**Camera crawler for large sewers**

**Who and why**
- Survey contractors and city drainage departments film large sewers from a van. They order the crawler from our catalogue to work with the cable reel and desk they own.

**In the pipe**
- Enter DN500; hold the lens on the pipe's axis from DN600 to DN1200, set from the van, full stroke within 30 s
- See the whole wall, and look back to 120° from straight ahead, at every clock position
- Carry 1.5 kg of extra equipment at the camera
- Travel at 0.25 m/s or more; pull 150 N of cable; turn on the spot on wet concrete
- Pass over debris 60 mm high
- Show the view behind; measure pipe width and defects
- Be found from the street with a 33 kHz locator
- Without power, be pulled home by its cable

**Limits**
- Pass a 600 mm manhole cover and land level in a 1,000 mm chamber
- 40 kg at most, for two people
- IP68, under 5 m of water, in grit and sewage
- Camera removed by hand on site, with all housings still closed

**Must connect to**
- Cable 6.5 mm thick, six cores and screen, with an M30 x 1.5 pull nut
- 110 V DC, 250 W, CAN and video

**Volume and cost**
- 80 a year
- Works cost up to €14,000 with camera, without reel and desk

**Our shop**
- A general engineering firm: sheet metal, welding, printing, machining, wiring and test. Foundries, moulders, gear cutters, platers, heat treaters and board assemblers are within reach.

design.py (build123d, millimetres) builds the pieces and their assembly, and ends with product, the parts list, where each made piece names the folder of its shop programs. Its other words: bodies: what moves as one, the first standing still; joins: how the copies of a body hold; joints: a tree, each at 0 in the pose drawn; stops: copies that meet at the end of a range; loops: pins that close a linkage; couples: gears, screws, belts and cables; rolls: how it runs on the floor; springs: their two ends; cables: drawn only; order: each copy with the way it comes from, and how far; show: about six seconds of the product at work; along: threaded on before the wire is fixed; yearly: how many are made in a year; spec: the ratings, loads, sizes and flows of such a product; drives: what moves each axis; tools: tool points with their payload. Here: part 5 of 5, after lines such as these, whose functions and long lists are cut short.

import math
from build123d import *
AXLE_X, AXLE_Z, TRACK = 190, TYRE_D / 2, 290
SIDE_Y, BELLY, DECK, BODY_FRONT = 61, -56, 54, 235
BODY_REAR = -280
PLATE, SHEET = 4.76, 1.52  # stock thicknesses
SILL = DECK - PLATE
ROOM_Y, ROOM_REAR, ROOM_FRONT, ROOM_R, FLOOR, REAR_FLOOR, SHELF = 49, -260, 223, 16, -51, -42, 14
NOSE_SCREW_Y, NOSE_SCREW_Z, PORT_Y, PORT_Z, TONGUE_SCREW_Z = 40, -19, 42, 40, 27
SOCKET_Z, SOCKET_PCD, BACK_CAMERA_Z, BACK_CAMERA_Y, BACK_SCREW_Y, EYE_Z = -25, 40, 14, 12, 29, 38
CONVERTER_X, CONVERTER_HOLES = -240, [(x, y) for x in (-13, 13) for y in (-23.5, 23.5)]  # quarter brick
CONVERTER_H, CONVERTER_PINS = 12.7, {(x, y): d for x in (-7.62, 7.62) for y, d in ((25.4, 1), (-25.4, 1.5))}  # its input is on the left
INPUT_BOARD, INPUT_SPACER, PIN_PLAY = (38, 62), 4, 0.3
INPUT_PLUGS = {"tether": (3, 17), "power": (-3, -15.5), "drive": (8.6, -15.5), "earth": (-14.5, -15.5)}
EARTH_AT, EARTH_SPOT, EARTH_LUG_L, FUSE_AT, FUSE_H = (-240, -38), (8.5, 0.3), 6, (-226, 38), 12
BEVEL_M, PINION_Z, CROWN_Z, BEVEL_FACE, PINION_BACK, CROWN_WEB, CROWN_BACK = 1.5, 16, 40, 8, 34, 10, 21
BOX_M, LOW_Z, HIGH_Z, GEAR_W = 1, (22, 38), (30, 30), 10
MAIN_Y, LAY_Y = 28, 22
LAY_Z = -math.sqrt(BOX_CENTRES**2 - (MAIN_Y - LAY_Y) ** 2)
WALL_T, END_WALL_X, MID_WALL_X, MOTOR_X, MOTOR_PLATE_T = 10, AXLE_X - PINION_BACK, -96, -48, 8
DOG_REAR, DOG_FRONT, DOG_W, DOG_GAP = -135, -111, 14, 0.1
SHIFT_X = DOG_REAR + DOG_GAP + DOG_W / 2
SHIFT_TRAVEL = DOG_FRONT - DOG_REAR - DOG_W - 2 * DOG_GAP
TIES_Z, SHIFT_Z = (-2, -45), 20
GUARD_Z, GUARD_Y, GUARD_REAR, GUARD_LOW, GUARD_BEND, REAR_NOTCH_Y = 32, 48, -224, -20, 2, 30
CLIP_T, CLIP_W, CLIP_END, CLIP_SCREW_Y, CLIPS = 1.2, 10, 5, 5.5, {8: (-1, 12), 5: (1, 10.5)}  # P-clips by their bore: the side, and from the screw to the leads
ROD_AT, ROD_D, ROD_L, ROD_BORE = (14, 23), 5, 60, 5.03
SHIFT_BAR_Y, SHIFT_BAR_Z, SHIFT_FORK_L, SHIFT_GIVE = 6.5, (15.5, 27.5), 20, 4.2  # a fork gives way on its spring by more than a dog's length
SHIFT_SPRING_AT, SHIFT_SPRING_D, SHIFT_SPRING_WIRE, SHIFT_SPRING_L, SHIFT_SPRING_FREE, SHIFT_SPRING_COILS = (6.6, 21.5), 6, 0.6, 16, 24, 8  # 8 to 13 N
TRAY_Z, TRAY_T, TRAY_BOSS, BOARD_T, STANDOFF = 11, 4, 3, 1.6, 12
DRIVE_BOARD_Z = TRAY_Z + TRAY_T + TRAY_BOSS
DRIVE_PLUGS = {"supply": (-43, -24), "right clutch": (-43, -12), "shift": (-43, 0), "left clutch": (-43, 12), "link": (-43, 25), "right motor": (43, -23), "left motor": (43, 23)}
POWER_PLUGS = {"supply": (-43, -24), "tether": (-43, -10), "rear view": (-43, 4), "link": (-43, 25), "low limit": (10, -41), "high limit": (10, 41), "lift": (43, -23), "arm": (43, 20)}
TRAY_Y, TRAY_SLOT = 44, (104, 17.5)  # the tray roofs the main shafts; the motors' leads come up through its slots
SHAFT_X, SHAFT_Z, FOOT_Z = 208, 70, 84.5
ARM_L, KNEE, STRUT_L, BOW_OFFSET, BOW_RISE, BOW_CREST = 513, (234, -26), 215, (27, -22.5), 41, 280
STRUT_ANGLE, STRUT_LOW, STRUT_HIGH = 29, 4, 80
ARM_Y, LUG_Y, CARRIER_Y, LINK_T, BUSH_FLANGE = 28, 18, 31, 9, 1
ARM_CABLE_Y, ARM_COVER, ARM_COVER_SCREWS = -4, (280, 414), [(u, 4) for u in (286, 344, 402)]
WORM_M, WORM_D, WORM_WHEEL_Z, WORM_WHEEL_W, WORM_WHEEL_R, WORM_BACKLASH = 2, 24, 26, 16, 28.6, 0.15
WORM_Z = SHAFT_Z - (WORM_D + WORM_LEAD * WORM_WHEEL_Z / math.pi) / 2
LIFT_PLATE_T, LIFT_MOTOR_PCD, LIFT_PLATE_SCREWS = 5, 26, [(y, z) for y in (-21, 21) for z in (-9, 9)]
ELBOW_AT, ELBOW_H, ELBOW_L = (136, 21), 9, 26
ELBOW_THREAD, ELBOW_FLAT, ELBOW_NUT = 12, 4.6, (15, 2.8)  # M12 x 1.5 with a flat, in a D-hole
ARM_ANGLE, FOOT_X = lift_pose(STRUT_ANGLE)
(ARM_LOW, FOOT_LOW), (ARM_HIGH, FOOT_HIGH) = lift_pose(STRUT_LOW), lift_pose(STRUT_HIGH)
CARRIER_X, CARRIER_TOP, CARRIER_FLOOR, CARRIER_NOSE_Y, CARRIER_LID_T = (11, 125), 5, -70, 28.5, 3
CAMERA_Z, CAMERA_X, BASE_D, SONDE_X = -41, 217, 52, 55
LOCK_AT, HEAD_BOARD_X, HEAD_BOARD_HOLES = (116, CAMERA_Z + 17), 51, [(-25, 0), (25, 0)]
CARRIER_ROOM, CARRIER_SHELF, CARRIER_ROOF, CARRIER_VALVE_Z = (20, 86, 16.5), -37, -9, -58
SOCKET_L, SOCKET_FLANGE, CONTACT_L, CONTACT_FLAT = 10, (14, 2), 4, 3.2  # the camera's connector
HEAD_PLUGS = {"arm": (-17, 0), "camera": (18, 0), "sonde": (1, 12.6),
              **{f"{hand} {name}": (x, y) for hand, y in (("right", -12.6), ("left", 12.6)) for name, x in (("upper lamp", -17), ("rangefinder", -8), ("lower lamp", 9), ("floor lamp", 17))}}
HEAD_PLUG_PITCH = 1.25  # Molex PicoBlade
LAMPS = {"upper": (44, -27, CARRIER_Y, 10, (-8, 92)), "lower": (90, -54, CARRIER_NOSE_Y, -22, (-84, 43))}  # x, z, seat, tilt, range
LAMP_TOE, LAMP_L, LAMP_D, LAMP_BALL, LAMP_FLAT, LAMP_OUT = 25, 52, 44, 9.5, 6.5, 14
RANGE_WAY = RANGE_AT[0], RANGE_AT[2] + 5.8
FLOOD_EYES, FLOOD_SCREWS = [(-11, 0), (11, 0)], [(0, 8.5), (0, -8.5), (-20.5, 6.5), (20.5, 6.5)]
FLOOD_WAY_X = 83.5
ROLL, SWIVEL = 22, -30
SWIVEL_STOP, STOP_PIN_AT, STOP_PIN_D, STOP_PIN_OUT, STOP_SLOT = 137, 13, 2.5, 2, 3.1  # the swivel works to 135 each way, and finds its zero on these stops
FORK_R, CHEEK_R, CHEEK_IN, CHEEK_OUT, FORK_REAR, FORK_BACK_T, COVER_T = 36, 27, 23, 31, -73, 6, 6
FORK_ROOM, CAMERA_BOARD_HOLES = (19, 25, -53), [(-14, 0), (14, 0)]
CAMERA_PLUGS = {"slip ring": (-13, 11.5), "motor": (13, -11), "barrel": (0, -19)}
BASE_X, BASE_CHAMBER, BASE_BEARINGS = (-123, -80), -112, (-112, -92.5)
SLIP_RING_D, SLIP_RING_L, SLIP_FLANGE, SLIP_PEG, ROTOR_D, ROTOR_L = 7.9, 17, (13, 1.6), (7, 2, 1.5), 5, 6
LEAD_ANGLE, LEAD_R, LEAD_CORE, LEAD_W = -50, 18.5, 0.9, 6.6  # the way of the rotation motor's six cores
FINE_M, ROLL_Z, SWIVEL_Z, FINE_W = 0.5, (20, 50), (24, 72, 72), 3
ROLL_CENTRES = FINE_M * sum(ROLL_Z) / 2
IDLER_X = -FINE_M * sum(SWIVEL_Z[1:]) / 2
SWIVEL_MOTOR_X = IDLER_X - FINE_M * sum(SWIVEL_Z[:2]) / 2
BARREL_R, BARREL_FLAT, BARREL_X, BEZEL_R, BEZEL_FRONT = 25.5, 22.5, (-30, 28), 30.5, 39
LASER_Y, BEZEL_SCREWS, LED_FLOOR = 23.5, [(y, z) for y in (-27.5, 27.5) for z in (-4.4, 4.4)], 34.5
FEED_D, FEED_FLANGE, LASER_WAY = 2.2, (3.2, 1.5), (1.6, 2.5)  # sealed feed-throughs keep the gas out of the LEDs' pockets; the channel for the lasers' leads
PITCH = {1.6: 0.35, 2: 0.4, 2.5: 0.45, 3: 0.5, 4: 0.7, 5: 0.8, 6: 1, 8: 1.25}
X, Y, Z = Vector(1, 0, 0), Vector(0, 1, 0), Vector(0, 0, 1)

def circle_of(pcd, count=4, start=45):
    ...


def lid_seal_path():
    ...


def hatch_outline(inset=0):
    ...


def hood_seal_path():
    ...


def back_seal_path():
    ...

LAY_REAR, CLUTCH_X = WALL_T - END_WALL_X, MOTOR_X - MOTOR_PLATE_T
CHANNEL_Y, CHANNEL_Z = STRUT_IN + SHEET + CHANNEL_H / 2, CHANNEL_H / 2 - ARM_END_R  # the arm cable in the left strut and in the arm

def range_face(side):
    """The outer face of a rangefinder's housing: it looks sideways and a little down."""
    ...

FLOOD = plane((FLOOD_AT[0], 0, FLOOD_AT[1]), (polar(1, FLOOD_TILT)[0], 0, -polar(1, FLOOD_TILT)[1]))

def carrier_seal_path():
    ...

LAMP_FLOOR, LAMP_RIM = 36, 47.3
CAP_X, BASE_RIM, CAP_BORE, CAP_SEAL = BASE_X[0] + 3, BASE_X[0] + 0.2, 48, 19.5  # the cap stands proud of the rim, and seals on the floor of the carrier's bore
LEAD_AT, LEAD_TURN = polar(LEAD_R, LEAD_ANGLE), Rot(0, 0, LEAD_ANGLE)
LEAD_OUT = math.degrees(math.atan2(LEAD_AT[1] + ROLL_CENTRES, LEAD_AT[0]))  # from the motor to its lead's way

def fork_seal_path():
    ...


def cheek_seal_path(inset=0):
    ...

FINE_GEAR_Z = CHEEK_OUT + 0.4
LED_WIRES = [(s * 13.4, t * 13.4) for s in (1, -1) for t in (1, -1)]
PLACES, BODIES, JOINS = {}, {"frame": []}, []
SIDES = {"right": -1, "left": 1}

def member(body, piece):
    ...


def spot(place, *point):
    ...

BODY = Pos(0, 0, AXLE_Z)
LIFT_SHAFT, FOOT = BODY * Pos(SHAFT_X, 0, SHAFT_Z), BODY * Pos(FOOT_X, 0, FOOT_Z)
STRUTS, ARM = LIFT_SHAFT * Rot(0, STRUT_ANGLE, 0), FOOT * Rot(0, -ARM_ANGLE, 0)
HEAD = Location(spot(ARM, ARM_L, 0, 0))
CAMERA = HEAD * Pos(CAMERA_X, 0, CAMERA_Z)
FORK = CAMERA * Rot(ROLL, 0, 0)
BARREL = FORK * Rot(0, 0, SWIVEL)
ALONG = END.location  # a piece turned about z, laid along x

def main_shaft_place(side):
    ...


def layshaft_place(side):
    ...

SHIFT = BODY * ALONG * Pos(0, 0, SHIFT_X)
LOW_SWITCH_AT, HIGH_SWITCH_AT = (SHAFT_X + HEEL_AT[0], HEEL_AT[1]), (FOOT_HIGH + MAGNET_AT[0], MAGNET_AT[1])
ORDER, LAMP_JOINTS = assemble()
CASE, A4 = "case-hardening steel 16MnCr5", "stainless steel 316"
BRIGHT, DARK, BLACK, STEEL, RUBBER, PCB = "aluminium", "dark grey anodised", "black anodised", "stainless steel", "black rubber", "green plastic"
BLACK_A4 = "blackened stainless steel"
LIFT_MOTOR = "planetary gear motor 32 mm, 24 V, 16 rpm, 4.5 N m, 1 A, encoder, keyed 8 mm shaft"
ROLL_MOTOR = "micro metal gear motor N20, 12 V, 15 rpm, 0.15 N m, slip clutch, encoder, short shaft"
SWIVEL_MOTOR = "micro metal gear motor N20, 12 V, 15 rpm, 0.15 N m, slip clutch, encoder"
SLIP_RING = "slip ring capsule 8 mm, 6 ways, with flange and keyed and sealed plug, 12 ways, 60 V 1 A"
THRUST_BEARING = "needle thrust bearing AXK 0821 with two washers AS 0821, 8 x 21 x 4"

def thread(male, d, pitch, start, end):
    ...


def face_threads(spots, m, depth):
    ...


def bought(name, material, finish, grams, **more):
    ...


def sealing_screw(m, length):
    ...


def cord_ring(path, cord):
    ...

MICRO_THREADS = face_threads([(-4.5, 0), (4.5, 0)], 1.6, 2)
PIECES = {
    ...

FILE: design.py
    "Fill valve": bought("screw-in non-return fill valve M10 x 1, for nitrogen", "brass", "brass", 3, threads=[thread(True, 10, 1, -7, 0)]),
    "Small fill valve": bought("screw-in non-return fill valve M5, flush, with its own seal, for nitrogen, stainless", "stainless steel", STEEL, 0.7, threads=[thread(True, 5, 0.8, -6, 0)]),
    "Sealing ring": bought("sealing ring DIN 7603 A 10 x 13.5, aluminium", "aluminium", "aluminium", 0.3),
    "Bonded seal": bought("bonded seal M6, 6.7 x 11 x 1, nitrile, 400 bar", "stainless steel", STEEL, 0.4),
    "Screw plug": bought("screw plug DIN908 M10x1, stainless, hexagon socket 5", "stainless steel", STEEL, 7, threads=[thread(True, 10, 1, -8, 0)]),
    "Fuse holder": bought("covered fuse holder with its 5 x 20 fuse, T 3.15 A, 250 V DC", "PA6", "black plastic", 5),
    "Earth lug": bought("ring terminal M3, bent 90 degrees, for 1 mm2, tinned copper", "copper", "zinc steel", 0.5),
    "Earth lock washer": bought("toothed lock washer DIN 6797 A 3.2", "spring steel", "zinc steel", 0.05),
    "Limit switch": bought("Hall switch in a flat case, three wires, open collector, 20 mT, 3 to 24 V", "plastic", "black plastic", 1),
    "Magnet": {"bought": "MAGNET 8x3"},
    "Heel magnet": {"bought": "MAGNET 6x3"},
    "Arm connector": bought("bulkhead connector M12 x 1.5 with a flat, its O-ring and angled plug, 12 ways, keyed, IP68, 30 V 1.5 A", "TPU", "black plastic", 22, threads=[thread(True, ELBOW_THREAD, 1.5, -9, 0)]),
    "Panel nut M12": bought("thin panel nut M12x1.5, hexagon 15, 2.8 thick, brass", "brass", "brass", 2, threads=[thread(False, ELBOW_THREAD, 1.5, 0, ELBOW_NUT[1])]),
    "Cable gland": {"bought": "GLAND M12", "finish": "black plastic"},
    "Lift motor": bought(LIFT_MOTOR, "steel", "grey zinc steel", 370, threads=face_threads(circle_of(LIFT_MOTOR_PCD), 3, 8)),
    "Lift motor shaft": bought(LIFT_MOTOR, "steel C45", "steel", 10),
    "Worm nose bush": bought("wrapped plain bush 8 x 10 x 6, PTFE lined", "steel", "bronze", 1.2),
    "Thrust bearing cage": bought(THRUST_BEARING, "bearing steel", "steel", 4.3),
    "Thrust bearing washer": bought(THRUST_BEARING, "bearing steel", "steel", 2.3),
    "Pivot bush": bought("flanged plain bush 8 x 10 x 10, flange 15, plastic", "plastic", "dark grey plastic", 0.6),
    "Ear bush": bought("flanged plain bush 10 x 12 x 10, flange 18, plastic", "plastic", "dark grey plastic", 0.7),
    "Camera socket": bought("spring contact socket with flange, 12 ways, keyed and sealed, 60 V 2 A", "PBT", "black plastic", 2),
    "Transmitter coil": bought("sonde coil on a ferrite rod, 2.3 mH, potted with the 10 nF in series that tune it to 33 kHz, 12 V 1 W", "ferrite and copper", "copper", 5),
    "Rangefinder": bought("laser rangefinder module, 2 m, sealed, I2C with settable address, 5 V 0.3 W", "plastic", "grey plastic", 5),
    "Lamp optic": bought("triple LED lens 33 mm, 25 degrees, frosted", "acrylic", "white plastic", 3),
    "Lamp glass": bought("window, toughened glass, 38.7 x 2", "glass", "clear", 6),
    "Disc spring": bought("disc spring DIN 2093 B 12.5, 12.5 x 6.2 x 0.5, 0.85 high, stainless", "stainless spring steel 301", STEEL, 0.4, flexible=True),
    "Thumb screw": bought("knurled thumb screw M5 x 15, 90 degree cone point, locking patch, stainless", "stainless steel", STEEL, 12, threads=[thread(True, 5, 0.8, -13, 0)]),
    "Roll motor case": bought(ROLL_MOTOR, "steel", "zinc steel", 10, threads=MICRO_THREADS),
    "Roll motor shaft": bought(ROLL_MOTOR, "steel", "steel", 0.6),
    "Roll pinion": bought("stock pinion, module 0.5, 20 teeth, 3 mm D bore", "steel", "steel", 1.7),
    "Swivel motor case": bought(SWIVEL_MOTOR, "steel", "zinc steel", 10, threads=MICRO_THREADS),
    "Swivel motor shaft": bought(SWIVEL_MOTOR, "steel", "steel", 0.7),
    "Swivel pinion": bought("stock pinion, module 0.5, 24 teeth, 3 mm D bore", "steel", "steel", 2.5),
    "Slip ring rotor": bought(SLIP_RING, "plastic", "black plastic", 0.5),
    "Slip ring plug": bought(SLIP_RING, "plastic", "black plastic", 2.5),
    "Rotor sleeve": bought("silicone cable sleeve 5 x 9, slit", "silicone", RUBBER, 0.25),
    "Board spacer": bought("nylon spacer 2.2 x 4 x 1.5", "PA6", "white plastic", 0.02),
    "Zoom module": bought("zoom camera module, 1/4 inch colour CCD, 10 x optical, balanced video, 12 V 2.5 W", "plastic", "dark grey plastic", 75),
    "Camera window": bought("window, sapphire, 31 x 1.5", "glass", "clear", 5),
    "Laser": bought("laser diode module, red, class 2, sealed, 5 V 30 mA", "brass", "#4a1830 plastic", 1),
    "Fork lead sleeve": bought("silicone cable sleeve 4.5 x 7", "silicone", RUBBER, 0.2),
    "LED feed-through": bought("glass-sealed tubular feed-through 2.2 x 6 with flange, soldered shut on a 0.8 mm lead, 2 A", "steel", "zinc steel", 0.1),
    "Rangefinder lead sleeve": bought("silicone cable sleeve 3 x 5.5", "silicone", RUBBER, 0.04),
    "Sonde lead sleeve": bought("silicone cable sleeve 3 x 5.5", "silicone", RUBBER, 0.12),
    "Floor lamp lead sleeve": bought("silicone cable sleeve 2.4 x 4", "silicone", RUBBER, 0.04),
    "Trunnion liner": bought("silicone cable sleeve 3.2 x 4.5", "silicone", RUBBER, 0.15),
    "Lamp pivot liner": bought("silicone cable sleeve 2.4 x 3.4", "silicone", RUBBER, 0.17),
    "Lamp lead grip": bought("silicone cord grip bung for a 4.2 mm hole", "silicone", RUBBER, 0.1),
    "Arm cable grip": bought("silicone cord grip block 10 x 10 x 6.6, slit, for a 4 mm cable", "silicone", RUBBER, 0.6),

    "Lid seal": cord_ring(lid_seal_path, 2),
    "Side cover seal": cord_ring(lambda: hatch_outline(10), 2),
    "Hood seal": cord_ring(hood_seal_path, 1.5),
    "Rear camera seal": cord_ring(back_seal_path, 1.5),
    "Carrier seal": cord_ring(carrier_seal_path, 1.5),
    "Fork seal": cord_ring(fork_seal_path, 1.5),
    "Cheek seal": cord_ring(cheek_seal_path, 1.5),
    "Bearing 6004 inner ring": {"bought": "BEARING 6004"},
    "Bearing 6004 outer ring": {"bought": "BEARING 6004"},
    "Bearing 6800 inner ring": {"bought": "BEARING 6800"},
    "Bearing 6800 outer ring": {"bought": "BEARING 6800"},
    "Bearing 6801 inner ring": {"bought": "BEARING 6801"},
    "Bearing 6801 outer ring": {"bought": "BEARING 6801"},
    "Bearing 6900 inner ring": {"bought": "BEARING 6900"},
    "Bearing 6900 outer ring": {"bought": "BEARING 6900"},
    "Bearing 6901 inner ring": {"bought": "BEARING 6901"},
    "Bearing 6901 outer ring": {"bought": "BEARING 6901"},
    "Black cap screw M5x16": {"bought": "ISO4762 M5x16", "material": A4, "finish": BLACK_A4},
    "Black sunk screw M5x16": {"bought": "ISO10642 M5x16", "material": A4, "finish": BLACK_A4},
    "Cap screw M1.6x4": {"bought": "ISO4762 M1.6x4", "finish": STEEL},
    "Cap screw M2x5": {"bought": "ISO4762 M2x5", "finish": STEEL},
    "Cap screw M2x10": {"bought": "ISO4762 M2x10", "finish": STEEL},
    "Cap screw M2.5x6": {"bought": "ISO4762 M2.5x6", "finish": STEEL},
    "Cap screw M3x6": {"bought": "ISO4762 M3x6", "finish": STEEL},
    "Cap screw M3x8": {"bought": "ISO4762 M3x8", "finish": STEEL},
    "Cap screw M3x20": {"bought": "ISO4762 M3x20", "finish": STEEL},
    "Cap screw M3x25": {"bought": "ISO4762 M3x25", "finish": STEEL},
    "Cap screw M4x10": {"bought": "ISO4762 M4x10", "finish": STEEL},
    "Cap screw M4x30": {"bought": "ISO4762 M4x30", "finish": STEEL},
    "Cap screw M4x35": {"bought": "ISO4762 M4x35", "finish": STEEL},
    "Cap screw M5x12": {"bought": "ISO4762 M5x12", "finish": STEEL},
    "Cap screw M5x18": {"bought": "ISO4762 M5x18", "finish": STEEL},
    "Cap screw M5x80": {"bought": "ISO4762 M5x80", "finish": STEEL},
    "Key 3x3x10": bought("parallel key DIN6885 A 3 x 3 x 10, steel C45", "steel C45", "steel", 0.7),
    "Key 5x5x20": bought("parallel key DIN6885 A 5 x 5 x 20, steel C45", "steel C45", "steel", 3.6),
    "Key 6x6x20": bought("parallel key DIN6885 A 6 x 6 x 20, stainless A4", A4, STEEL, 5.3),
    "O-ring 4x1": {"bought": "ORING 4x1"},
    "O-ring 6x1.5": {"bought": "ORING 6x1.5"},
    "O-ring 6.5x1": {"bought": "ORING 6.5x1"},
    "O-ring 8x1": {"bought": "ORING 8x1"},
    "O-ring 8x1.5": {"bought": "ORING 8x1.5"},
    "O-ring 10x1.5": {"bought": "ORING 10x1.5"},
    "O-ring 12x1.5": {"bought": "ORING 12x1.5"},
    "O-ring 16x1.5": {"bought": "ORING 16x1.5"},
    "O-ring 18x1.5": {"bought": "ORING 18x1.5"},
    "O-ring 20x2": {"bought": "ORING 20x2"},
    "O-ring 27x1": {"bought": "ORING 27x1"},
    "O-ring 35x1.5": {"bought": "ORING 35x1.5"},
    "O-ring 46x1": {"bought": "ORING 46x1"},
    "O-ring 60x2": {"bought": "ORING 60x2"},
    "Pin 2.5x6": {"bought": "ISO2338 2.5x6", "finish": STEEL},
    "Pin 3x8": {"bought": "ISO2338 3x8", "finish": STEEL},
    "Sealing screw M2x6": sealing_screw(2, 6),
    "Sealing screw M2x16": sealing_screw(2, 16),
    "Sealing screw M4x12": sealing_screw(4, 12),
    "Sealing screw M4x16": sealing_screw(4, 16),
    "Sealing screw M4x20": sealing_screw(4, 20),
    "Set screw M3x6": bought("set screw ISO 4027 M3 x 6, cone point, locking patch, stainless", "stainless steel", STEEL, 0.2, threads=[thread(True, 3, 0.5, 1.2, 6)]),
    "Flat set screw M3x6": {"bought": "ISO4026 M3x6", "finish": STEEL},
    "Sunk screw M1.6x3": bought("countersunk socket screw M1.6 x 3, stainless", "stainless steel", STEEL, 0.07, threads=[thread(True, 1.6, PITCH[1.6], -3, -1)]),
    "Sunk screw M2x6": {"bought": "ISO10642 M2x6", "finish": STEEL},
    "Sunk screw M2.5x6": {"bought": "ISO10642 M2.5x6", "finish": STEEL},
    "Sunk screw M2.5x12": {"bought": "ISO10642 M2.5x12", "finish": STEEL},
    "Sunk screw M2.5x20": {"bought": "ISO10642 M2.5x20", "finish": STEEL},
    "Sunk screw M3x8": {"bought": "ISO10642 M3x8", "finish": STEEL},
    "Sunk screw M3x10": {"bought": "ISO10642 M3x10", "finish": STEEL},
    "Sunk screw M3x12": {"bought": "ISO10642 M3x12", "finish": STEEL},
    "Sunk screw M4x12": {"bought": "ISO10642 M4x12", "finish": STEEL},
    "Sunk screw M4x14": {"bought": "ISO10642 M4x14", "finish": STEEL},
    "Sunk screw M6x16": {"bought": "ISO10642 M6x16", "finish": STEEL},
    "Thin nut M6": {"bought": "ISO4035 M6", "finish": STEEL},
}
PIECES["Housing"]["threads"] = [thread(False, 10, 1, (BODY_FRONT, s * PORT_Y, PORT_Z), (BODY_FRONT - 15, s * PORT_Y, PORT_Z)) for s in (1, -1)]


def hinge(name, on, moves, place, axis, **more):
    return {"name": name, "type": "hinge", "on": on, "moves": moves, "at": place.position, "axis": axis, **more}


def slide(name, on, moves, place, low, high, **more):
    return {"name": name, "type": "slide", "on": on, "moves": moves, "at": place.position, "axis": X, "range": [low, high], **more}


def couple(follows, drive, ratio, *between):
    return {"follows": follows, "drive": drive, "ratio": ratio, "between": list(between)}


BOW_FOOT, BOW_HEAD = (place * Pos(BOW_OFFSET[0], 0, BOW_OFFSET[1]) for place in (FOOT, HEAD))
SWIVEL_AXIS = Plane(FORK).z_dir
JOINTS = [
    hinge("lift", "frame", "struts", LIFT_SHAFT, Y, range=[STRUT_LOW - STRUT_ANGLE, STRUT_HIGH - STRUT_ANGLE]),
    hinge("worm", "frame", "worm", BODY * Pos(SHAFT_X, 0, WORM_Z), X),
    hinge("knee", "struts", "arm", STRUTS * Pos(-STRUT_L, 0, 0), Y),
    slide("foot", "frame", "carriage", FOOT, FOOT_LOW - FOOT_X, FOOT_HIGH - FOOT_X),
    hinge("head pivot", "arm", "carrier", HEAD, Y),
    hinge("camera rotation", "carrier", "fork", CAMERA, X),
    hinge("roll pinion", "carrier", "roll pinion", CAMERA * Pos(BASE_CHAMBER, 0, -ROLL_CENTRES), X),
    hinge("camera swivel", "fork", "barrel", FORK, SWIVEL_AXIS, range=[-SWIVEL_STOP - SWIVEL, SWIVEL_STOP - SWIVEL]),
    hinge("swivel idler", "fork", "swivel idler", FORK * Pos(IDLER_X, 0, FINE_GEAR_Z), SWIVEL_AXIS),
    hinge("swivel pinion", "fork", "swivel pinion", FORK * Pos(SWIVEL_MOTOR_X, 0, FINE_GEAR_Z), SWIVEL_AXIS),
    slide("gear shift", "frame", "shift slide", SHIFT * Pos(*ROD_AT), 0, SHIFT_TRAVEL),
    hinge("shift screw", "frame", "shift screw", BODY * Pos(MID_WALL_X, 0, SHIFT_Z), X),
    *LAMP_JOINTS,
]
LOOPS = [{"between": ["arm", "carriage"], "at": FOOT.position, "axis": Y}]
COUPLES = [
    couple("worm", "lift", WORM_WHEEL_Z, "Worm-1", "Worm wheel-1"),
    couple("roll pinion", "camera rotation", -ROLL_Z[1] / ROLL_Z[0], "Roll pinion-1", "Roll gear-1"),
    couple("swivel idler", "camera swivel", -SWIVEL_Z[2] / SWIVEL_Z[1], "Swivel idler-1", "Swivel gear-1"),
    couple("swivel pinion", "swivel idler", -SWIVEL_Z[1] / SWIVEL_Z[0], "Swivel pinion-1", "Swivel idler-1"),
    couple("shift screw", "gear shift", -360 / PITCH[4], "Shift motor shaft-1", "Shift slide-1"),
]
STOPS = [
    {"joint": "lift", "at": STRUT_LOW - STRUT_ANGLE, "between": ["Right strut-1", "Lid-1"]},
    {"joint": "foot", "at": FOOT_HIGH - FOOT_X, "between": ["Shoe-2", "Rail-1"]},
    *({"joint": "camera swivel", "at": way * SWIVEL_STOP - SWIVEL, "between": ["Swivel gear-1", "Pin 2.5x6-1"]} for way in (-1, 1)),
]
SPRINGS = []
# Low gear: 60 rpm / (38 / 22 x 2.5) = 13.9 rpm, 0.19 m/s and 20 N m a side. High gear: 60 rpm / 2.5 = 24 rpm, 0.33 m/s.
# Lift: 4.5 N m x 26 x 0.39 = 45 N m, against 29 N m of weight, payload and friction; 3.7 degrees a second, 21 s a stroke.
# The throated wheel's flanks bear about 320 MPa at 29 N m and 400 at 45 N m (DIN 3996); CuSn12Ni on a hardened worm takes 520.
# The worm's lead angle of 4.8 degrees holds it without power. The lens stands 231 to 632 over the floor, 650 over the invert of a 1300 pipe.
# The motor's encoder ends the lift's travel, and two Hall switches under the lid are its reference marks. The low one senses the right strut's heel:
# it closes 2.5 degrees before the stop and has 35 mT there. The high one senses the carriage: it closes 5 mm before the stop and has 45 mT there.
# Camera rotation: the two lips drag about 0.04 N m running and 0.09 at break-out, against the drive's 0.35.
DRIVES = [
    {"joint": "lift", "by": ["Lift motor-1", "Lift motor shaft-1"], "rated": 45, "peak": 65, "speed": 3.7},
    {"joint": "camera rotation", "by": ["Roll motor case-1", "Roll motor shaft-1"], "rated": 0.35, "peak": 0.55, "speed": 36},
    {"joint": "camera swivel", "by": ["Swivel motor case-1", "Swivel motor shaft-1"], "rated": 0.4, "peak": 0.65, "speed": 30},
    {"joint": "gear shift", "by": ["Shift motor case-1", "Shift motor shaft-1"], "rated": 30, "peak": 100, "speed": 3.5},
]
for n, (hand, side) in enumerate(SIDES.items(), 1):
    front, rear, main, lay, high, sleeve, fork, bow = (f"{hand} {part}" for part in ("front wheel", "rear wheel", "main shaft", "layshaft", "high gear", "sleeve", "fork", "bow"))
    spring = SHIFT * Pos(side * SHIFT_SPRING_AT[0], SHIFT_SPRING_AT[1])
    JOINTS += [
        hinge(front, "frame", front, BODY * Pos(AXLE_X, side * TRACK / 2, 0), Y),
        hinge(rear, "frame", rear, BODY * Pos(-AXLE_X, side * TRACK / 2, 0), Y),
        hinge(main, "frame", main, main_shaft_place(side), X),
        hinge(lay, "frame", lay, layshaft_place(side) * Pos(0, 0, MID_WALL_X), X),
        hinge(high, "frame", high, main_shaft_place(side) * Pos(0, 0, DOG_FRONT + GEAR_W / 2), X),
        slide(sleeve, main, sleeve, main_shaft_place(side) * Pos(0, 0, SHIFT_X), 0, SHIFT_TRAVEL),
        slide(fork, "shift slide", fork, SHIFT * Pos(side * ROD_AT[0], ROD_AT[1]), -SHIFT_GIVE, SHIFT_GIVE, after={"gear shift": SHIFT_TRAVEL / 2}),
        hinge(bow, "carriage", bow, BOW_FOOT * Pos(0, side * CARRIER_Y, 0), Y),
    ]
    LOOPS.append({"between": [bow, "carrier"], "at": spot(BOW_HEAD, 0, side * CARRIER_Y, 0), "axis": Y})
    COUPLES += [
        couple(main, front, side * CROWN_Z / PINION_Z, f"Bevel pinion-{n + 2}", member(front, "Crown wheel")),
        couple(rear, main, side * PINION_Z / CROWN_Z, member(rear, "Crown wheel"), f"Bevel pinion-{n}"),
        couple(lay, main, -LOW_Z[1] / LOW_Z[0], f"Low pinion-{n}", f"Low gear-{n}"),
        couple(high, lay, -HIGH_Z[0] / HIGH_Z[1], f"High gear-{n}", f"High pinion-{n}"),
    ]
    LOOPS.append({"between": [fork, sleeve], "at": spot(main_shaft_place(side), 0, 0, SHIFT_X), "axis": X})  # the fork rides in the sleeve's groove
    STOPS += [{"joint": fork, "at": way * SHIFT_GIVE, "between": [f"Shift fork-{n}", "Shift slide-1"]} for way in (-1, 1)]
    SPRINGS.append({"copy": f"Shift spring-{n}", "from": ["shift slide", spot(spring, 0, 0, -SHIFT_SPRING_L / 2)], "to": [fork, spot(spring, 0, 0, SHIFT_SPRING_L / 2)], "window": True})
    DRIVES.append({"joint": front, "by": [f"Drive motor-{n}", f"Drive motor shaft-{n}"], "rated": 20, "peak": 23, "speed": 83})


def cable(d, *legs, finish=RUBBER):
    """legs: (body, place, corner, corner, ...). Each corner is rounded to 3.2 diameters."""
    corners = [(body, spot(place, *p)) for body, place, *points in legs for p in points]
    ways = [(b - a).normalized() for (_, a), (_, b) in zip(corners, corners[1:])]
    through = [[*corners[0], ways[0]]]
    for (body, corner), before, after in zip(corners[1:], ways, ways[1:]):
        reach = 3.2 * d * math.tan(math.radians(before.get_angle(after)) / 2)
        through += [[body, corner - before * reach, before], [body, corner + after * reach, after]] if reach > 0.2 * d else [[body, corner, after]]
    return {"d": d, "finish": finish, "through": [*through, [*corners[-1], ways[-1]]]}


def pair(d, *legs):
    """Two cores side by side, d across both."""
    through = cable(d, *legs)["through"]
    ways = [way for *_, way in through]
    across = [next((ways[0].cross(way).normalized() for way in ways if ways[0].get_angle(way) > 1), Plane((0, 0, 0), z_dir=ways[0]).x_dir)]
    for a, b in zip(ways, ways[1:]):
        across.append(across[-1] - (a + b) * (across[-1].dot(b) / (1 + a.dot(b))))
    return [{"d": d / 2, "finish": finish, "through": [[body, point + n * (s * d / 4), way] for (body, point, way), n in zip(through, across)]} for s, finish in ((1, "red plastic"), (-1, "black plastic"))]


def drive_plug(name):
    return *DRIVE_PLUGS[name], DRIVE_BOARD_Z + BOARD_T + 2


def power_plug(name):
    return *POWER_PLUGS[name], DRIVE_BOARD_Z + 2 * BOARD_T + STANDOFF + 2


def head_plug(name, above=2):
    return HEAD_BOARD_X + HEAD_PLUGS[name][0], HEAD_PLUGS[name][1], CARRIER_FLOOR + 5 + BOARD_T + above


def camera_plug(name, x=FORK_REAR + 8.8):
    return x, *CAMERA_PLUGS[name]


def input_plug(name, above):
    return CONVERTER_X + INPUT_PLUGS[name][0], INPUT_PLUGS[name][1], INPUT_TOP + above


def clipped(d, x, y=0, z=0):
    """A point in line with the two P-clips of that bore."""
    side, reach = CLIPS[d]
    return x, side * (CLIP_SCREW_Y + reach) + y, GUARD_Z + SHEET + CLIP_T + d / 2 + z


def roll_core(k):
    """One of the six cores of the rotation motor's flat lead: along the motor, and under the guard to the slip ring's flange."""
    aside, encoder, channel = (k - 2.5) * LEAD_CORE, BASE_CHAMBER + 27, CAP_X + SLIP_FLANGE[1] / 2
    by_motor, by_cap = CAMERA * ALONG * Pos(0, -ROLL_CENTRES) * Rot(0, 0, LEAD_OUT), CAMERA * ALONG * LEAD_TURN
    out, on_rim = math.dist(LEAD_AT, (0, -ROLL_CENTRES)), lambda d: math.sqrt(d**2 / 4 - aside**2)
    return cable(LEAD_CORE, ("carrier", by_motor, (on_rim(9), aside, encoder), (out, aside, encoder), (out, aside, encoder - 6)),
                 ("carrier", by_cap, (LEAD_R, aside, BASE_CHAMBER + 3), (LEAD_R, aside, channel), (on_rim(SLIP_FLANGE[0]), aside, channel)), finish="grey plastic")


def beside(point, x):
    return point[0] + x, *point[1:]


def into(plug, x):
    """The straight run from x into a plug at a board's edge."""
    return (x, *plug[1:]), plug


def in_body(*points):
    return "frame", BODY, *points


def in_head(*points):
    return "carrier", HEAD, *points


#   110 V, 2.3 A  tether socket, through a fuse of 3.15 A, to the input board; the tether's screen is the earth, with a leading pin and a screw of its own in the housing
#                 The board clamps surges at 155 V, under the converter's 160, and filters its ripple. Its 100 uF meet the tether's 0.2 mH with 1.4 ohms, against the converter's -48
#   24 V, 12.5 A  converter, by the input board's two plugs, to the drive board (6.5 A with both motors at their limit, fused 8 A) and to the power board (3.1 A, fused 4 A); its minus is tied to the earth
#   12 V, 4 A     step-down on the power board: rear camera and rear lamp (0.2 A), and through three pairs of the arm cable the head board (2.4 A):
#                 lamps, floor lamps, sonde, rotation motor, and through the slip ring the camera board (0.7 A)
#   5 V and 3.3 V on the boards: controllers with their crystals, CAN bus, encoders, pressure sensors, rangefinders, lasers
# Drivers and inputs, each with a cable of its own
#   drive board   two drive motors (a DRV8245 each, which limits them to 2.9 A and loses 0.5 W there) and the shift motor (DRV8871), each with its encoder; two clutches (MOSFET and diode)
#   power board   lift motor (DRV8871, limited to 1.5 A) with its encoder, two limit switches, rear camera, rear lamp (MOSFET), tether data, a relay that picks a camera's video pair; tilt sensor
#   head board    rotation motor (DRV8871) with its encoder, through the camera's plug; lamps and floor lamps (MOSFETs); sonde (DRV8871); two rangefinders
#   camera board  swivel motor (DRV8871) with its encoder; zoom module, LED boards and lasers (MOSFETs), through the lower trunnion; the rotation's Hall switch
# Body, carrier and camera are each filled to 1 bar over, and each has a 30 bar pressure sensor on its board.
# The leads from the tail are clipped over the gear guard. The lid's four leads are long enough to be plugged with the lid held 100 up, and their slack lies on the board tray.
# The arm cable is gripped at both ends of each cover, and has a loop at each joint.
# Each board on the CAN bus has a TVS array at the bus's plug. The sonde's plug and the slip ring's have a blank way, so that no other lead fits them.
INPUT_TOP, SOCKET_X, SWITCH_Z, WRAP_Y, WRAP_Z = REAR_FLOOR + CONVERTER_H + INPUT_SPACER + BOARD_T, BODY_REAR - 4, SILL - 1.5, 25, DECK + 2.8
UNDER_CHEEK, LUG_X, LASER_LEAD_X = -CHEEK_OUT - 2.7, EARTH_AT[0] - EARTH_LUG_L, BARREL_X[1] - LASER_WAY[1] / 2
FUSE_IN, FUSE_OUT, FUSE_TOP = FUSE_AT[0] - 25, FUSE_AT[0] - 8, REAR_FLOOR + FUSE_H
CABLES = [
    cable(1.6, in_body((SOCKET_X, 3.5, -24), (-256, 3.5, -17), (FUSE_IN, FUSE_AT[1], -17), (FUSE_IN, FUSE_AT[1], FUSE_TOP)), finish="red plastic"),
    cable(1.6, in_body((FUSE_OUT, FUSE_AT[1], FUSE_TOP), (FUSE_OUT, FUSE_AT[1], 0), beside(input_plug("tether", 24), -4), beside(input_plug("tether", 2), -4)), finish="red plastic"),
    cable(1.6, in_body((SOCKET_X, 1.5, -22.5), (-257, 1.5, -17), (-252, 12, 8), beside(input_plug("tether", 32), 4), beside(input_plug("tether", 2), 4)), finish="black plastic"),
    cable(1.6, in_body((SOCKET_X, -3.5, -24), (-257, -3.5, -17), (-256, EARTH_AT[1] + 6, -15), (LUG_X, EARTH_AT[1], -19), (LUG_X, EARTH_AT[1], REAR_FLOOR + 7.1)), finish="green and yellow plastic"),
    cable(1.2, in_body(input_plug("earth", 0), input_plug("earth", 12), (LUG_X + 1.4, EARTH_AT[1], INPUT_TOP + 12), (LUG_X + 1.4, EARTH_AT[1], REAR_FLOOR + 7.1)), finish="black plastic"),
    cable(2.5, in_body((SOCKET_X, -1, -21.5), (-268, -1, -20.5), (-254, -1, -16), (-247, 8, 20), clipped(5, -240, -1.2), clipped(5, -82, -1.2), *into(power_plug("tether"), -56))),
    cable(4, in_body(input_plug("power", 2), input_plug("power", 25), clipped(8, CONVERTER_X - 2, -2), clipped(8, -78, -2), *into(power_plug("supply"), -58)), finish="red rubber"),
    cable(4, in_body(input_plug("drive", 2), clipped(8, input_plug("drive", 0)[0], 2), clipped(8, -78, 2), *into(drive_plug("supply"), -58)), finish="red rubber"),
    *pair(2, in_body(*into(drive_plug("link"), -54)[::-1], *into(power_plug("link"), -54))),
    *pair(1.8, in_body(*into(drive_plug("shift"), MID_WALL_X + WALL_T + 29.5))),
    cable(2.5, in_body((58, -13, WORM_Z), (58, -43, 40), (120, -43, 40), (120, -23, 34), *into(power_plug("lift"), 70))),
    cable(4, in_body((*ELBOW_AT, DECK - 9), (ELBOW_AT[0], 21, 28), (72, 20, 28), (72, 46, 30), (105, 46, 32), (105, 20, 33.6), *into(power_plug("arm"), 70))),
    *(core for side, (x, y), plug in ((-1, LOW_SWITCH_AT, power_plug("low limit")), (1, HIGH_SWITCH_AT, power_plug("high limit")))
      for core in pair(1.8, in_body((x - 9.5, y, SWITCH_Z), (-30, y, SWITCH_Z), (-30, side * 47.5, SWITCH_Z), (plug[0], side * 47.5, SWITCH_Z), (plug[0], side * 47.5, plug[2]), plug))),
    cable(4, in_body((ELBOW_AT[0] + ELBOW_L, ELBOW_AT[1], DECK + ELBOW_H), (165.6, ELBOW_AT[1], DECK + ELBOW_H), (178, WRAP_Y, WRAP_Z), (SHAFT_X + 20, WRAP_Y, WRAP_Z)),
          ("struts", STRUTS, (10, WRAP_Y, 22.5), (-27, WRAP_Y, 0), (-37, WRAP_Y + 1, 0), (-47, CHANNEL_Y, 0), (-185, CHANNEL_Y, 0), (-199, 7, 0), (-229, -1.5, -8)),
          ("arm", ARM, (KNEE[0] + 26, ARM_CABLE_Y, CHANNEL_Z), (429, ARM_CABLE_Y, CHANNEL_Z), (440, 16, 0), (463, 16, 0), (459, -12, -20)),
          in_head((-17, 0, CAMERA_Z), head_plug("arm", 22.4), head_plug("arm"))),
    cable(3, in_head((CAMERA_X + BASE_X[0] - SOCKET_L, 0, CAMERA_Z), head_plug("camera", 22.4), head_plug("camera"))),
    *pair(1.5, in_head((SONDE_X, 0, CARRIER_TOP + 0.15), (SONDE_X, 0, -25), *(beside(head_plug("sonde", above), -HEAD_PLUG_PITCH / 2) for above in (20, 2)))),  # to the first two ways
    *(roll_core(k) for k in range(6)),
    *pair(1.6, ("fork", FORK, (CAP_X + SLIP_RING_L + ROTOR_L, 0, 0), (FORK_REAR + 5.5, 0, 0), (FORK_REAR + 5.5, -13, 0), (-56, -13, 0), camera_plug("slip ring", -56), camera_plug("slip ring"))),
    *pair(1.2, ("fork", FORK, (SWIVEL_MOTOR_X, 0, FORK_ROOM[1] - 29.5), (SWIVEL_MOTOR_X, 0, -11), camera_plug("motor", -58), camera_plug("motor"))),
    *pair(1.4, ("fork", FORK, camera_plug("barrel"), camera_plug("barrel", SWIVEL_MOTOR_X + 0.7), (SWIVEL_MOTOR_X, 0, UNDER_CHEEK), (IDLER_X - 6, 12, UNDER_CHEEK), (-16, 12, UNDER_CHEEK)),
          ("barrel", BARREL, (-12, 0, UNDER_CHEEK), (0, 0, UNDER_CHEEK), (0, 0, -13))),
    *(cable(0.8, ("barrel", BARREL, (18, y, 0.7 * z), (23, y, z), (LED_FLOOR, y, z))) for y, z in LED_WIRES),
]
for n, (hand, side) in enumerate(SIDES.items()):
    sensor, flood, eye = HEAD * range_face(side).location, HEAD * FLOOD.location, side * FLOOD_EYES[1][0]
    CABLES += [
        cable(4, in_body((MOTOR_X + 131, side * LAY_Y, LAY_Z), (TRAY_SLOT[0], side * 11, LAY_Z), (TRAY_SLOT[0], side * 19, 22), *into(drive_plug(f"{hand} motor"), 66))),
        *pair(1.8, in_body((CLUTCH_X - 7, side * 14, LAY_Z + 18.3), *into(drive_plug(f"{hand} clutch"), CLUTCH_X - 7))),
        *pair(1.2, in_body((BODY_REAR - 7, side * BACK_CAMERA_Y, BACK_CAMERA_Z), (BODY_REAR - 3, side * BACK_CAMERA_Y, BACK_CAMERA_Z), (BODY_REAR - 3, side, BACK_CAMERA_Z), (-252, side, BACK_CAMERA_Z),
                           clipped(5, -252, 1.1, 0.7 * side), clipped(5, -78, 1.1, 0.7 * side), *into(power_plug("rear view"), -56))),
        *pair(1.5, ("carrier", sensor, (0, 3.5, -6)), in_head((RANGE_WAY[0], side * 30.5, RANGE_WAY[1]), (RANGE_WAY[0], side * 13, RANGE_WAY[1]), head_plug(f"{hand} rangefinder", 8), head_plug(f"{hand} rangefinder"))),
        *pair(1.2, ("carrier", flood, (eye, 0, -10)), in_head((FLOOD_WAY_X, eye, -78.6), (FLOOD_WAY_X, eye, -54), head_plug(f"{hand} floor lamp", 9.4), head_plug(f"{hand} floor lamp"))),
        *(cable(0.8, ("barrel", BARREL, (18, side * 14, z), (LASER_LEAD_X, side * 14, z), (LASER_LEAD_X, side * LASER_Y, z), (BEZEL_FRONT - 8.5, side * LASER_Y, z)), finish=finish)
          for z, finish in ((0.45, "red plastic"), (-0.45, "black plastic"))),
    ]
    for k, (level, (x, z, *_)) in enumerate(LAMPS.items(), 2 * n):
        way = [(x, side * 6, z), (x - 6, side * 7, CARRIER_SHELF - 3)] if level == "upper" else [(x, side * 3.5, z), (80, side * 4, z + 1), (64, side * 9, -48)]
        CABLES += pair(1, (f"{hand} {level} lamp", PLACES["Lamp body"][k], (0, 0, LAMP_FLOOR), (0, 0, 9)), ("carrier", PLACES["Lamp pivot"][k], (0, 0, LAMP_OUT + 1.8)),
                       in_head(*way, head_plug(f"{hand} {level} lamp", 14), head_plug(f"{hand} {level} lamp")))

product = {
    "name": "Sewer inspection crawler",
    "yearly": 80,
    "pieces": PIECES,
    "bodies": BODIES,
    "joins": JOINS,
    "joints": JOINTS,
    "stops": STOPS,
    "loops": LOOPS,
    "couples": COUPLES,
    "springs": SPRINGS,
    "drives": DRIVES,
    "tools": [{"on": "Carrier-1", "at": CAMERA.position, "payload_kg": 1.5}],
    "rolls": {"along": [1, 0, 0], "wheels": [[body, member(body, "Tyre")] for body in BODIES if body.endswith(" wheel")]},
    "cables": CABLES,
    "order": ORDER,
    "show": [
        {"move": {"lift": STRUT_LOW - STRUT_ANGLE, "camera swivel": -SWIVEL, "camera rotation": -ROLL}, "seconds": 1},
        {"light": True, "seconds": 0.3},
        {"move": {"roll": 400}, "seconds": 1.5},
        {"move": {"lift": STRUT_HIGH - STRUT_ANGLE}, "seconds": 1.5},
        {"move": {"camera swivel": 90 - SWIVEL}, "seconds": 0.7},
        {"move": {"camera rotation": 360 - ROLL}, "seconds": 1.5},
        {"move": {"lift": 0, "camera swivel": 0, "camera rotation": 360}, "seconds": 1},
    ],
    "spec": {"grams": 35000, "volts": 110, "watts": 250, "ip": 68},
}
